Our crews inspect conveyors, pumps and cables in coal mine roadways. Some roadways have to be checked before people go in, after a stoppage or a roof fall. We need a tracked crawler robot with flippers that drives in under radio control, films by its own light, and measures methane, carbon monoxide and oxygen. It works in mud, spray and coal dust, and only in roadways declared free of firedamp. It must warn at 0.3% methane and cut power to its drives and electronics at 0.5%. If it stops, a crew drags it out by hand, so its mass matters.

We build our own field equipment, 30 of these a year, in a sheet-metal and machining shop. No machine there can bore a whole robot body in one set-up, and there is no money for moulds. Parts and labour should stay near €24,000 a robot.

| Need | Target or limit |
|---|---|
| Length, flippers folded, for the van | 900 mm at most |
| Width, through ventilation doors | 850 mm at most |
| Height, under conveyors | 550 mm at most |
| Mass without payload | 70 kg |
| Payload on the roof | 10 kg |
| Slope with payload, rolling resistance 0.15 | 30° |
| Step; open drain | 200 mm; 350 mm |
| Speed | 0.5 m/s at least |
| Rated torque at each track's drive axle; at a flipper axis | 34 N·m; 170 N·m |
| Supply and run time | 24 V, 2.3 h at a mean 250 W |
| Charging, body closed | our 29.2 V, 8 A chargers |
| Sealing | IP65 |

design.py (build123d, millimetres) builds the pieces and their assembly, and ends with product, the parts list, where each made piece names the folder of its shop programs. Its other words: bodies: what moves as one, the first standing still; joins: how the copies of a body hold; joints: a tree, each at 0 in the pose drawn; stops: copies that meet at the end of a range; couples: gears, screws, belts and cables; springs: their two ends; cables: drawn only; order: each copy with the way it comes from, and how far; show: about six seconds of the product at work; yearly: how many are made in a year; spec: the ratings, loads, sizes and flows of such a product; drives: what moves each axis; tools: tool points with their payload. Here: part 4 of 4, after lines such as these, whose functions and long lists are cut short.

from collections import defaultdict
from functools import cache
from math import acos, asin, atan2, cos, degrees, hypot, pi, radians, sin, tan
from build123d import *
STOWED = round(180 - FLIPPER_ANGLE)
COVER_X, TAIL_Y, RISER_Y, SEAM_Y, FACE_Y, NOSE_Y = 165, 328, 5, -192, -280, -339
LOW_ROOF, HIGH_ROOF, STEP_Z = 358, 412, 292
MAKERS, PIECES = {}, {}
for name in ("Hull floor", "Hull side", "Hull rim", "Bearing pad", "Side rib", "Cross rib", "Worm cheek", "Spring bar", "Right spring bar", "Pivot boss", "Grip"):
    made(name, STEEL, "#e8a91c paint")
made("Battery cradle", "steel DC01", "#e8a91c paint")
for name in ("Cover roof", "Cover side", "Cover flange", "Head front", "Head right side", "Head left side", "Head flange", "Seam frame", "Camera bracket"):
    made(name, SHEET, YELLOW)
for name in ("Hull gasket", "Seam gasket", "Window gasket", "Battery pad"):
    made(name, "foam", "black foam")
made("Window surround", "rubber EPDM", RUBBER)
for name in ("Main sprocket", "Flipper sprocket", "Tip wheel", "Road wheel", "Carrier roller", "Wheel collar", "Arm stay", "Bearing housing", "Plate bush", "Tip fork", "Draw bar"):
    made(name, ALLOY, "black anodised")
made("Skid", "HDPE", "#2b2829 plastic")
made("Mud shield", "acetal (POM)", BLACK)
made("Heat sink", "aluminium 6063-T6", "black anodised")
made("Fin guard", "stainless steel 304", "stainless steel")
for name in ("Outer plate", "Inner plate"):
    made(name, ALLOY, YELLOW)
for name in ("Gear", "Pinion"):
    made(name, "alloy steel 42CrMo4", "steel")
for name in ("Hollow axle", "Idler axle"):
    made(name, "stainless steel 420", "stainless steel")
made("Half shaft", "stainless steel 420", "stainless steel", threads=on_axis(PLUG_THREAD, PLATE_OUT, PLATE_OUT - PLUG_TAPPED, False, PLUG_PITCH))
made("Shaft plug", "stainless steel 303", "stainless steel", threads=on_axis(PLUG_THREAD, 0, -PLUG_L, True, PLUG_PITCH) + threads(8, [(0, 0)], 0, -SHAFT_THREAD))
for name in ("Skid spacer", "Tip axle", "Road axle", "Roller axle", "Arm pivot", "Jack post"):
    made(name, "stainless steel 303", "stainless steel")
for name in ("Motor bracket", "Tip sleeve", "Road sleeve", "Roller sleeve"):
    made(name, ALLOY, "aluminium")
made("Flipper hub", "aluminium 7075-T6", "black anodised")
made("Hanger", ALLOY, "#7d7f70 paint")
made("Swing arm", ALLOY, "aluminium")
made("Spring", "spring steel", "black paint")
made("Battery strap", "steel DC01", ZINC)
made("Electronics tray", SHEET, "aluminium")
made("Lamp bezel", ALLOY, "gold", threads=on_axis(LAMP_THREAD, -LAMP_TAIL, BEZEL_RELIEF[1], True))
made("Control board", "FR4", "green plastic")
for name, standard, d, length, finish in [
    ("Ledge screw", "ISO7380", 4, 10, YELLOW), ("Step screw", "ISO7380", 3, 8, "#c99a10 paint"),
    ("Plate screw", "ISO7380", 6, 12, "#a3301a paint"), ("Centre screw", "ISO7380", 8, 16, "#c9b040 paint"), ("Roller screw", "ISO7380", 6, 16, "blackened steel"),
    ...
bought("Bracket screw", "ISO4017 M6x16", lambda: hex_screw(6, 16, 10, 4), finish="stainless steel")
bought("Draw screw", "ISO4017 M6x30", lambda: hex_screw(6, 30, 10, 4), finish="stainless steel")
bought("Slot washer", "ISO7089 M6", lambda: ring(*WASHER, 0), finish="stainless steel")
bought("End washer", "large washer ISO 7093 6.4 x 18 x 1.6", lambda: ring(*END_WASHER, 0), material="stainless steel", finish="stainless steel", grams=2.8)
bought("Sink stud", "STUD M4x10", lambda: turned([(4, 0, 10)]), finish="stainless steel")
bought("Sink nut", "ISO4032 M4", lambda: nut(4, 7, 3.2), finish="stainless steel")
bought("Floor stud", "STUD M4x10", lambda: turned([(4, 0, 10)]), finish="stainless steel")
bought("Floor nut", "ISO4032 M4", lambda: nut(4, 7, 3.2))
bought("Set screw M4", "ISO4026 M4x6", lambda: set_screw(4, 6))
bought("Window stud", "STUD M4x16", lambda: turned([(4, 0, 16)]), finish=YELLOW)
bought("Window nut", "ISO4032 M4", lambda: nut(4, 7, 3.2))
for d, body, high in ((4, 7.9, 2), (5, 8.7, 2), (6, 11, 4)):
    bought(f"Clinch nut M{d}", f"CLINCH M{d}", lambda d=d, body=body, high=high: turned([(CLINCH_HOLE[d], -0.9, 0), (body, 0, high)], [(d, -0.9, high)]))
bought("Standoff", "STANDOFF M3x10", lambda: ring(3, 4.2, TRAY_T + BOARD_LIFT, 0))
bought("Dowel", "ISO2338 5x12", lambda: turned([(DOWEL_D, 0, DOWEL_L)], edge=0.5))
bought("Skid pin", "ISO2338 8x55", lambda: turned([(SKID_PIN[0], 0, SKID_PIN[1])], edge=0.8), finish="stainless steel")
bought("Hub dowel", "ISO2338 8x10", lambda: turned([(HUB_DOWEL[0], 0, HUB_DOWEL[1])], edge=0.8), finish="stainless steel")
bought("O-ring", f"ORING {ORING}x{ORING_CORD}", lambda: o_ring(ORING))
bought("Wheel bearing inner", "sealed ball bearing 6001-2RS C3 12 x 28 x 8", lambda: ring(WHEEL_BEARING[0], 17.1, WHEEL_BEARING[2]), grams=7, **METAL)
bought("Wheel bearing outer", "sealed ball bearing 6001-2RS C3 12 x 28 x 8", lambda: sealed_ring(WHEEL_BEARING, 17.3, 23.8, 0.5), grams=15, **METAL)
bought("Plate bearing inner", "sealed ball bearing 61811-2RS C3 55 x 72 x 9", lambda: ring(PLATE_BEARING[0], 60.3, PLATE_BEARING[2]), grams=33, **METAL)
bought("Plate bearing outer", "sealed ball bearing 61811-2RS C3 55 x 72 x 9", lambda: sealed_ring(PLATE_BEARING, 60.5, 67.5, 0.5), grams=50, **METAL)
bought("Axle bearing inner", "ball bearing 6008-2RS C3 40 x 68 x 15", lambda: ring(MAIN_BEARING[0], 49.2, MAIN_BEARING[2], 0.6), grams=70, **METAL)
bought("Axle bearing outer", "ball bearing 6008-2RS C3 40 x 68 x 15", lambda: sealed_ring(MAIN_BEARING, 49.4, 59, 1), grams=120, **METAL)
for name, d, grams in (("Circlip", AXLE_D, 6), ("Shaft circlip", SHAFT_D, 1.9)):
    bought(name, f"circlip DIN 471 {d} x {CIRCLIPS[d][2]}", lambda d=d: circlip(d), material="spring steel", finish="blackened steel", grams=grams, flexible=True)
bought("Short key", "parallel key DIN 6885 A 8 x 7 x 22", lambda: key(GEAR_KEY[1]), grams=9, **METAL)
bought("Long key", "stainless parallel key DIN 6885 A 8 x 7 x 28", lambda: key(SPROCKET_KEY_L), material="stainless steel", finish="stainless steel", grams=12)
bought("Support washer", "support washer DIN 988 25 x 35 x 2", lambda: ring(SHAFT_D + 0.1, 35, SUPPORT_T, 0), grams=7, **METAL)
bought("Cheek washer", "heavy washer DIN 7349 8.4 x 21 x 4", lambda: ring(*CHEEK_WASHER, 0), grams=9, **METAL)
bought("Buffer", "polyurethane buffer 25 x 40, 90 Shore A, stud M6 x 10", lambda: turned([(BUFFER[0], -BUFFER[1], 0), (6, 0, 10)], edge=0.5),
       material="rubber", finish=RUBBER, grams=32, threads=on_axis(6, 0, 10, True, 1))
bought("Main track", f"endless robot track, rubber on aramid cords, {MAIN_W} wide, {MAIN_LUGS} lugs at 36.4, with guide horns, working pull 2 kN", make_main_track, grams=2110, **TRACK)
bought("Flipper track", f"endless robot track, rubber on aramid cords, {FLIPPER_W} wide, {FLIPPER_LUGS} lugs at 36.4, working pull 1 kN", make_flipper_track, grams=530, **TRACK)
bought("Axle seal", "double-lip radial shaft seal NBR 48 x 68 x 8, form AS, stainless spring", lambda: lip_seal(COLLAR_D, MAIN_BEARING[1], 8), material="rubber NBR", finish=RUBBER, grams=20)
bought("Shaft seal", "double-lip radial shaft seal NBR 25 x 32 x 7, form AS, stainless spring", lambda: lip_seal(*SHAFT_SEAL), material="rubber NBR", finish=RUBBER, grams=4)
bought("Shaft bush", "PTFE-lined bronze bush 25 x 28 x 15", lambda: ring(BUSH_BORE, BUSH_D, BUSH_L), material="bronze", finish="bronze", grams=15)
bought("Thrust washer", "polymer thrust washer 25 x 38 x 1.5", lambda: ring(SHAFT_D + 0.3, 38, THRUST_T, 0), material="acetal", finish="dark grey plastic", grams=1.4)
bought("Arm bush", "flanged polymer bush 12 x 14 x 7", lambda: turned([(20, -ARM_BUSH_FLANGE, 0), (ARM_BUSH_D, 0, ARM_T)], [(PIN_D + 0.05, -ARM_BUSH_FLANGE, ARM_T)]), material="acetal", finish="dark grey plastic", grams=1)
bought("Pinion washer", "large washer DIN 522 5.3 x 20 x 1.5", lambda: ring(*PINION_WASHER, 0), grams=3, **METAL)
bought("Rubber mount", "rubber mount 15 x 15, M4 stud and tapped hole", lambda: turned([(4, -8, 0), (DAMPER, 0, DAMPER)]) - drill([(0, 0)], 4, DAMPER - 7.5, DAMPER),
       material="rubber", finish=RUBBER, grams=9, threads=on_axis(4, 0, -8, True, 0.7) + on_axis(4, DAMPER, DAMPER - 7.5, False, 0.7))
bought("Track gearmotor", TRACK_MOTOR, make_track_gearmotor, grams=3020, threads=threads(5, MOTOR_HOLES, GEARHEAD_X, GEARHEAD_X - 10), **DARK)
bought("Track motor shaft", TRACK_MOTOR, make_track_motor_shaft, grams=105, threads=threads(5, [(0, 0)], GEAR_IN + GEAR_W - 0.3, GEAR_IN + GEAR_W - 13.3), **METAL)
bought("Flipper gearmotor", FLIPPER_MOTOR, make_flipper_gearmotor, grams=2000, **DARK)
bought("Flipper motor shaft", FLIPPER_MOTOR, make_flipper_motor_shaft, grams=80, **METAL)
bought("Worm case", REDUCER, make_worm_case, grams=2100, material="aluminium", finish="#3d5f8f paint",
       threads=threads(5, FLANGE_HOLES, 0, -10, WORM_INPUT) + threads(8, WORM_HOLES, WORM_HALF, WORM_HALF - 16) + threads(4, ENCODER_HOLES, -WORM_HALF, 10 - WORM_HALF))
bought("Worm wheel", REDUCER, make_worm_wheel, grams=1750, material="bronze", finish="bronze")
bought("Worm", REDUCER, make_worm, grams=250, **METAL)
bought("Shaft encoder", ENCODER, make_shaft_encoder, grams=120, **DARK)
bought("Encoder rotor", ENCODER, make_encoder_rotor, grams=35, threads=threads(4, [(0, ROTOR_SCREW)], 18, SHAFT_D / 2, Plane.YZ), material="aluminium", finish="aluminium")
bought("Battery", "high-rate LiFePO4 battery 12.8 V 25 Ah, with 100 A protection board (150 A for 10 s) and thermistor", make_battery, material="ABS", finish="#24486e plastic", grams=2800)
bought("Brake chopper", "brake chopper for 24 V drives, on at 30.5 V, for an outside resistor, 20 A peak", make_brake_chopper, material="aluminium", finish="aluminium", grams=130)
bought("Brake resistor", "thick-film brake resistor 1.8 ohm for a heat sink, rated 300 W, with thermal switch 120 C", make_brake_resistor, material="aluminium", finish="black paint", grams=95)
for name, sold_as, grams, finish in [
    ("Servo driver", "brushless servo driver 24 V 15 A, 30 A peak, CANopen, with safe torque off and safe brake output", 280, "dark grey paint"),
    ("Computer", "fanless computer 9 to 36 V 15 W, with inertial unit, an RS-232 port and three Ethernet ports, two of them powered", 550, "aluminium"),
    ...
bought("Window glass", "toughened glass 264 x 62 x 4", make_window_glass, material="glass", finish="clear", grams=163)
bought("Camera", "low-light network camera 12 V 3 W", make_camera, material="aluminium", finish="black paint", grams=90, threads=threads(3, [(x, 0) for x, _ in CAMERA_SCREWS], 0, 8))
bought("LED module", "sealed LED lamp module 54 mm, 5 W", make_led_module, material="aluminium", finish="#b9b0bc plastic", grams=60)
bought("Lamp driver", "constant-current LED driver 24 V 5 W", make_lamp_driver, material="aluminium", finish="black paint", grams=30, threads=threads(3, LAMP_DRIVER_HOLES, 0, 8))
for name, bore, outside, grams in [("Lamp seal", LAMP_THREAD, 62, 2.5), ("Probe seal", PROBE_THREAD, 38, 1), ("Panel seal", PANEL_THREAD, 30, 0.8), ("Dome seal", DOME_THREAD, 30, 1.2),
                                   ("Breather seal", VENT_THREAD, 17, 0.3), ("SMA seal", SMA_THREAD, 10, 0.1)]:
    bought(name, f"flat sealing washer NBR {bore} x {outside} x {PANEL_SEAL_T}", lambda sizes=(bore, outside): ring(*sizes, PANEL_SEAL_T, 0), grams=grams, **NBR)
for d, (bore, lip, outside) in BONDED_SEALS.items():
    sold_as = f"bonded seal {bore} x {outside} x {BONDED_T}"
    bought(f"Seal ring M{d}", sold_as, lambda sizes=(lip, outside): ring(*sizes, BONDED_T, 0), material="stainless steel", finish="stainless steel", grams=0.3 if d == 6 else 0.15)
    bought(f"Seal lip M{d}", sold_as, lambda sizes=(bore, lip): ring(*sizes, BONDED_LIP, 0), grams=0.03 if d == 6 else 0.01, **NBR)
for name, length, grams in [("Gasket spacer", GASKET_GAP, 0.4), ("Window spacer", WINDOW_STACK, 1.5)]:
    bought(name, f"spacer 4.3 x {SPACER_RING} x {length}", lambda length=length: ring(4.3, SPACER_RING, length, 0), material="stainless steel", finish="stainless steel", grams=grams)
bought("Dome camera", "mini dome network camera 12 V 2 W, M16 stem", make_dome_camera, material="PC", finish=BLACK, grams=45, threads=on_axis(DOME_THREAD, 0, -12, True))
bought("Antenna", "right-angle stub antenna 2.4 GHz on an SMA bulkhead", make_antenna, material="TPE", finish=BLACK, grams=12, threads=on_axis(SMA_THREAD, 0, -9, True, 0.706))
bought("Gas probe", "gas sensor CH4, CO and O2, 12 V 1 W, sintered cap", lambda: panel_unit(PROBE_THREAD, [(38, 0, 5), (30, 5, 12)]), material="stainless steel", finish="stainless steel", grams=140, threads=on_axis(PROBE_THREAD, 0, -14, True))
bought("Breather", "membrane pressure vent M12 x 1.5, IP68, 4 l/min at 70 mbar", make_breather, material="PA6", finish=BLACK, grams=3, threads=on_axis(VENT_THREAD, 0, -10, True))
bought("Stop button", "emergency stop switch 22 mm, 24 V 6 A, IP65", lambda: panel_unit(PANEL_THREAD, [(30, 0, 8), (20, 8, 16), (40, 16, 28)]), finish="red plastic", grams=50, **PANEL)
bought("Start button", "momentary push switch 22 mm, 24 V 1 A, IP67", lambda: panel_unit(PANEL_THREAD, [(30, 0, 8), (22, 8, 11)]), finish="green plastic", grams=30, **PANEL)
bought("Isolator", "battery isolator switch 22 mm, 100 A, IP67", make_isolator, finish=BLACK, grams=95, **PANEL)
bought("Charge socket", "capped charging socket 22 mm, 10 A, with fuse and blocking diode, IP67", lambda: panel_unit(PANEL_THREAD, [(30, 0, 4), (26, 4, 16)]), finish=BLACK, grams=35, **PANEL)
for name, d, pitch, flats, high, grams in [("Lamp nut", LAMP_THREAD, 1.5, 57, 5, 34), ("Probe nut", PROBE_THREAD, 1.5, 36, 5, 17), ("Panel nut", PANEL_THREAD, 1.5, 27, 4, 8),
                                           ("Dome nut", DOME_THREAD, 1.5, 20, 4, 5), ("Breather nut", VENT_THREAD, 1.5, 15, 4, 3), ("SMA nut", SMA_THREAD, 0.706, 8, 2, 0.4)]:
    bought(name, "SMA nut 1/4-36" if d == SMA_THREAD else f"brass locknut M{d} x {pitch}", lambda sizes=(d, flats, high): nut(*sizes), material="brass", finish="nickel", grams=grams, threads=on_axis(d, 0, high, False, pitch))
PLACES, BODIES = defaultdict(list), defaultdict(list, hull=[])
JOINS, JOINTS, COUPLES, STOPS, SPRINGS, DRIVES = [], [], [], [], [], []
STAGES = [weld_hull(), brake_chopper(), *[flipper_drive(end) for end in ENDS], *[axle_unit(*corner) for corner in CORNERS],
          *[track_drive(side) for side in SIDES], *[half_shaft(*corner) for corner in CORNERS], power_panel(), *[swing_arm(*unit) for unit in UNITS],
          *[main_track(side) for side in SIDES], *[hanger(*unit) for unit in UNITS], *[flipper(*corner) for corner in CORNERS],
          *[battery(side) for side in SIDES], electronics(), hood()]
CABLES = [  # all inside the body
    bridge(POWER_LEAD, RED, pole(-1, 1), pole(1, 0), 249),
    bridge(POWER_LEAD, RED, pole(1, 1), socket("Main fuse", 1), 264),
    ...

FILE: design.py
def placed(piece):
    shape = MAKERS[piece]()
    return [place * shape for place in PLACES[piece]]


if __name__ == "__main__":
    assembly = Compound(children=[
        *placed("Hull floor"),  # Hull floor
        *placed("Hull side"),  # Hull side
        *placed("Hull rim"),  # Hull rim
        *placed("Bearing pad"),  # Bearing pad
        *placed("Side rib"),  # Side rib
        *placed("Cross rib"),  # Cross rib
        *placed("Worm cheek"),  # Worm cheek
        *placed("Spring bar"),  # Spring bar
        *placed("Right spring bar"),  # Right spring bar
        *placed("Pivot boss"),  # Pivot boss
        *placed("Grip"),  # Grip
        *placed("Battery cradle"),  # Battery cradle
        *placed("Cover roof"),  # Cover roof
        *placed("Cover side"),  # Cover side
        *placed("Cover flange"),  # Cover flange
        *placed("Head front"),  # Head front
        *placed("Head right side"),  # Head right side
        *placed("Head left side"),  # Head left side
        *placed("Head flange"),  # Head flange
        *placed("Seam frame"),  # Seam frame
        *placed("Camera bracket"),  # Camera bracket
        *placed("Hull gasket"),  # Hull gasket
        *placed("Seam gasket"),  # Seam gasket
        *placed("Window gasket"),  # Window gasket
        *placed("Battery pad"),  # Battery pad
        *placed("Window surround"),  # Window surround
        *placed("Main sprocket"),  # Main sprocket
        *placed("Flipper sprocket"),  # Flipper sprocket
        *placed("Tip wheel"),  # Tip wheel
        *placed("Road wheel"),  # Road wheel
        *placed("Carrier roller"),  # Carrier roller
        *placed("Wheel collar"),  # Wheel collar
        *placed("Arm stay"),  # Arm stay
        *placed("Bearing housing"),  # Bearing housing
        *placed("Mud shield"),  # Mud shield
        *placed("Tip fork"),  # Tip fork
        *placed("Draw bar"),  # Draw bar
        *placed("Tip sleeve"),  # Tip sleeve
        *placed("Road sleeve"),  # Road sleeve
        *placed("Roller sleeve"),  # Roller sleeve
        *placed("Jack post"),  # Jack post
        *placed("Heat sink"),  # Heat sink
        *placed("Fin guard"),  # Fin guard
        *placed("Plate bush"),  # Plate bush
        *placed("Skid"),  # Skid
        *placed("Outer plate"),  # Outer plate
        *placed("Inner plate"),  # Inner plate
        *placed("Gear"),  # Gear
        *placed("Pinion"),  # Pinion
        *placed("Hollow axle"),  # Hollow axle
        *placed("Idler axle"),  # Idler axle
        *placed("Half shaft"),  # Half shaft
        *placed("Shaft plug"),  # Shaft plug
        *placed("Skid spacer"),  # Skid spacer
        *placed("Tip axle"),  # Tip axle
        *placed("Road axle"),  # Road axle
        *placed("Roller axle"),  # Roller axle
        *placed("Arm pivot"),  # Arm pivot
        *placed("Motor bracket"),  # Motor bracket
        *placed("Flipper hub"),  # Flipper hub
        *placed("Hanger"),  # Hanger
        *placed("Swing arm"),  # Swing arm
        *placed("Spring"),  # Spring
        *placed("Battery strap"),  # Battery strap
        *placed("Electronics tray"),  # Electronics tray
        *placed("Lamp bezel"),  # Lamp bezel
        *placed("Control board"),  # Control board
        *placed("Ledge screw"),  # Ledge screw
        *placed("Step screw"),  # Step screw
        *placed("Plate screw"),  # Plate screw
        *placed("Centre screw"),  # Centre screw
        *placed("Roller screw"),  # Roller screw
        *placed("Hanger screw"),  # Hanger screw
        *placed("Button screw M3"),  # Button screw M3
        *placed("Button screw M4"),  # Button screw M4
        *placed("Button screw M5"),  # Button screw M5
        *placed("Motor screw"),  # Motor screw
        *placed("Pinion screw"),  # Pinion screw
        *placed("Cap screw M4"),  # Cap screw M4
        *placed("Cap screw M5"),  # Cap screw M5
        *placed("Bush screw"),  # Bush screw
        *placed("Spring pin screw"),  # Spring pin screw
        *placed("Housing screw"),  # Housing screw
        *placed("Cap screw M8"),  # Cap screw M8
        *placed("Seam screw"),  # Seam screw
        *placed("Bracket screw"),  # Bracket screw
        *placed("Jack screw"),  # Jack screw
        *placed("Draw screw"),  # Draw screw
        *placed("Slot washer"),  # Slot washer
        *placed("End screw"),  # End screw
        *placed("End washer"),  # End washer
        *placed("Sink stud"),  # Sink stud
        *placed("Sink nut"),  # Sink nut
        *placed("Floor stud"),  # Floor stud
        *placed("Floor nut"),  # Floor nut
        *placed("Set screw M4"),  # Set screw M4
        *placed("Window stud"),  # Window stud
        *placed("Window nut"),  # Window nut
        *placed("Clinch nut M4"),  # Clinch nut M4
        *placed("Clinch nut M5"),  # Clinch nut M5
        *placed("Clinch nut M6"),  # Clinch nut M6
        *placed("Standoff"),  # Standoff
        *placed("Dowel"),  # Dowel
        *placed("Skid pin"),  # Skid pin
        *placed("Hub dowel"),  # Hub dowel
        *placed("O-ring"),  # O-ring
        *placed("Wheel bearing inner"),  # Wheel bearing inner
        *placed("Wheel bearing outer"),  # Wheel bearing outer
        *placed("Plate bearing inner"),  # Plate bearing inner
        *placed("Plate bearing outer"),  # Plate bearing outer
        *placed("Axle bearing inner"),  # Axle bearing inner
        *placed("Axle bearing outer"),  # Axle bearing outer
        *placed("Circlip"),  # Circlip
        *placed("Shaft circlip"),  # Shaft circlip
        *placed("Short key"),  # Short key
        *placed("Long key"),  # Long key
        *placed("Support washer"),  # Support washer
        *placed("Cheek washer"),  # Cheek washer
        *placed("Buffer"),  # Buffer
        *placed("Main track"),  # Main track
        *placed("Flipper track"),  # Flipper track
        *placed("Axle seal"),  # Axle seal
        *placed("Shaft seal"),  # Shaft seal
        *placed("Shaft bush"),  # Shaft bush
        *placed("Thrust washer"),  # Thrust washer
        *placed("Arm bush"),  # Arm bush
        *placed("Pinion washer"),  # Pinion washer
        *placed("Rubber mount"),  # Rubber mount
        *placed("Track gearmotor"),  # Track gearmotor
        *placed("Track motor shaft"),  # Track motor shaft
        *placed("Flipper gearmotor"),  # Flipper gearmotor
        *placed("Flipper motor shaft"),  # Flipper motor shaft
        *placed("Worm case"),  # Worm case
        *placed("Worm wheel"),  # Worm wheel
        *placed("Worm"),  # Worm
        *placed("Shaft encoder"),  # Shaft encoder
        *placed("Encoder rotor"),  # Encoder rotor
        *placed("Battery"),  # Battery
        *placed("Brake chopper"),  # Brake chopper
        *placed("Brake resistor"),  # Brake resistor
        *placed("Servo driver"),  # Servo driver
        *placed("Computer"),  # Computer
        *placed("Radio"),  # Radio
        *placed("Terminal block"),  # Terminal block
        *placed("Contactor"),  # Contactor
        *placed("Main fuse"),  # Main fuse
        *placed("Branch fuse"),  # Branch fuse
        *placed("Precharge fuse"),  # Precharge fuse
        *placed("Window glass"),  # Window glass
        *placed("Camera"),  # Camera
        *placed("LED module"),  # LED module
        *placed("Lamp driver"),  # Lamp driver
        *placed("Lamp seal"),  # Lamp seal
        *placed("Probe seal"),  # Probe seal
        *placed("Panel seal"),  # Panel seal
        *placed("Dome seal"),  # Dome seal
        *placed("Breather seal"),  # Breather seal
        *placed("SMA seal"),  # SMA seal
        *placed("Seal ring M3"),  # Seal ring M3
        *placed("Seal lip M3"),  # Seal lip M3
        *placed("Seal ring M4"),  # Seal ring M4
        *placed("Seal lip M4"),  # Seal lip M4
        *placed("Seal ring M6"),  # Seal ring M6
        *placed("Seal lip M6"),  # Seal lip M6
        *placed("Gasket spacer"),  # Gasket spacer
        *placed("Window spacer"),  # Window spacer
        *placed("Dome camera"),  # Dome camera
        *placed("Antenna"),  # Antenna
        *placed("Gas probe"),  # Gas probe
        *placed("Breather"),  # Breather
        *placed("Stop button"),  # Stop button
        *placed("Start button"),  # Start button
        *placed("Isolator"),  # Isolator
        *placed("Charge socket"),  # Charge socket
        *placed("Lamp nut"),  # Lamp nut
        *placed("Probe nut"),  # Probe nut
        *placed("Panel nut"),  # Panel nut
        *placed("Dome nut"),  # Dome nut
        *placed("Breather nut"),  # Breather nut
        *placed("SMA nut"),  # SMA nut
    ])

product = {
    "name": "Tracked mine inspection robot with four flippers",
    "yearly": 30,
    "pieces": PIECES,
    "bodies": BODIES,
    "joins": JOINS,
    "joints": JOINTS,
    "stops": STOPS,
    "couples": COUPLES,
    "springs": SPRINGS,
    "cables": CABLES,
    "drives": DRIVES,
    "tools": [{"on": "Cover roof-1", "at": [0, (RISER_Y + TAIL_Y) / 2, LOW_ROOF], "payload_kg": 10}],
    "order": [step for stage in STAGES for step in stage],
    "show": [
        {"light": True, "seconds": 0.3},
        {"move": {"left track": 270, "right track": 270, "front flippers": -20, "rear flippers": -60}, "seconds": 1.1},
        {"move": {"left track": 450, "right track": 450, "front flippers": -60}, "seconds": 0.8},
        {"move": {"front flippers": STOWED, "rear flippers": STOWED}, "seconds": 1.8},
        {"move": {"left track": 720, "right track": 180}, "seconds": 1},
        {"move": {"left track": 1080, "right track": 540, "front flippers": 0, "rear flippers": 0}, "seconds": 1.4},
    ],
    "spec": {"grams": 70000, "volts": 24, "watts": 250, "ip": 65, "run_hours": 2.3,
             "loads": [{"joint": "front flippers", "newton_metres": 170}, {"joint": "left track", "newton_metres": 34}]},
}
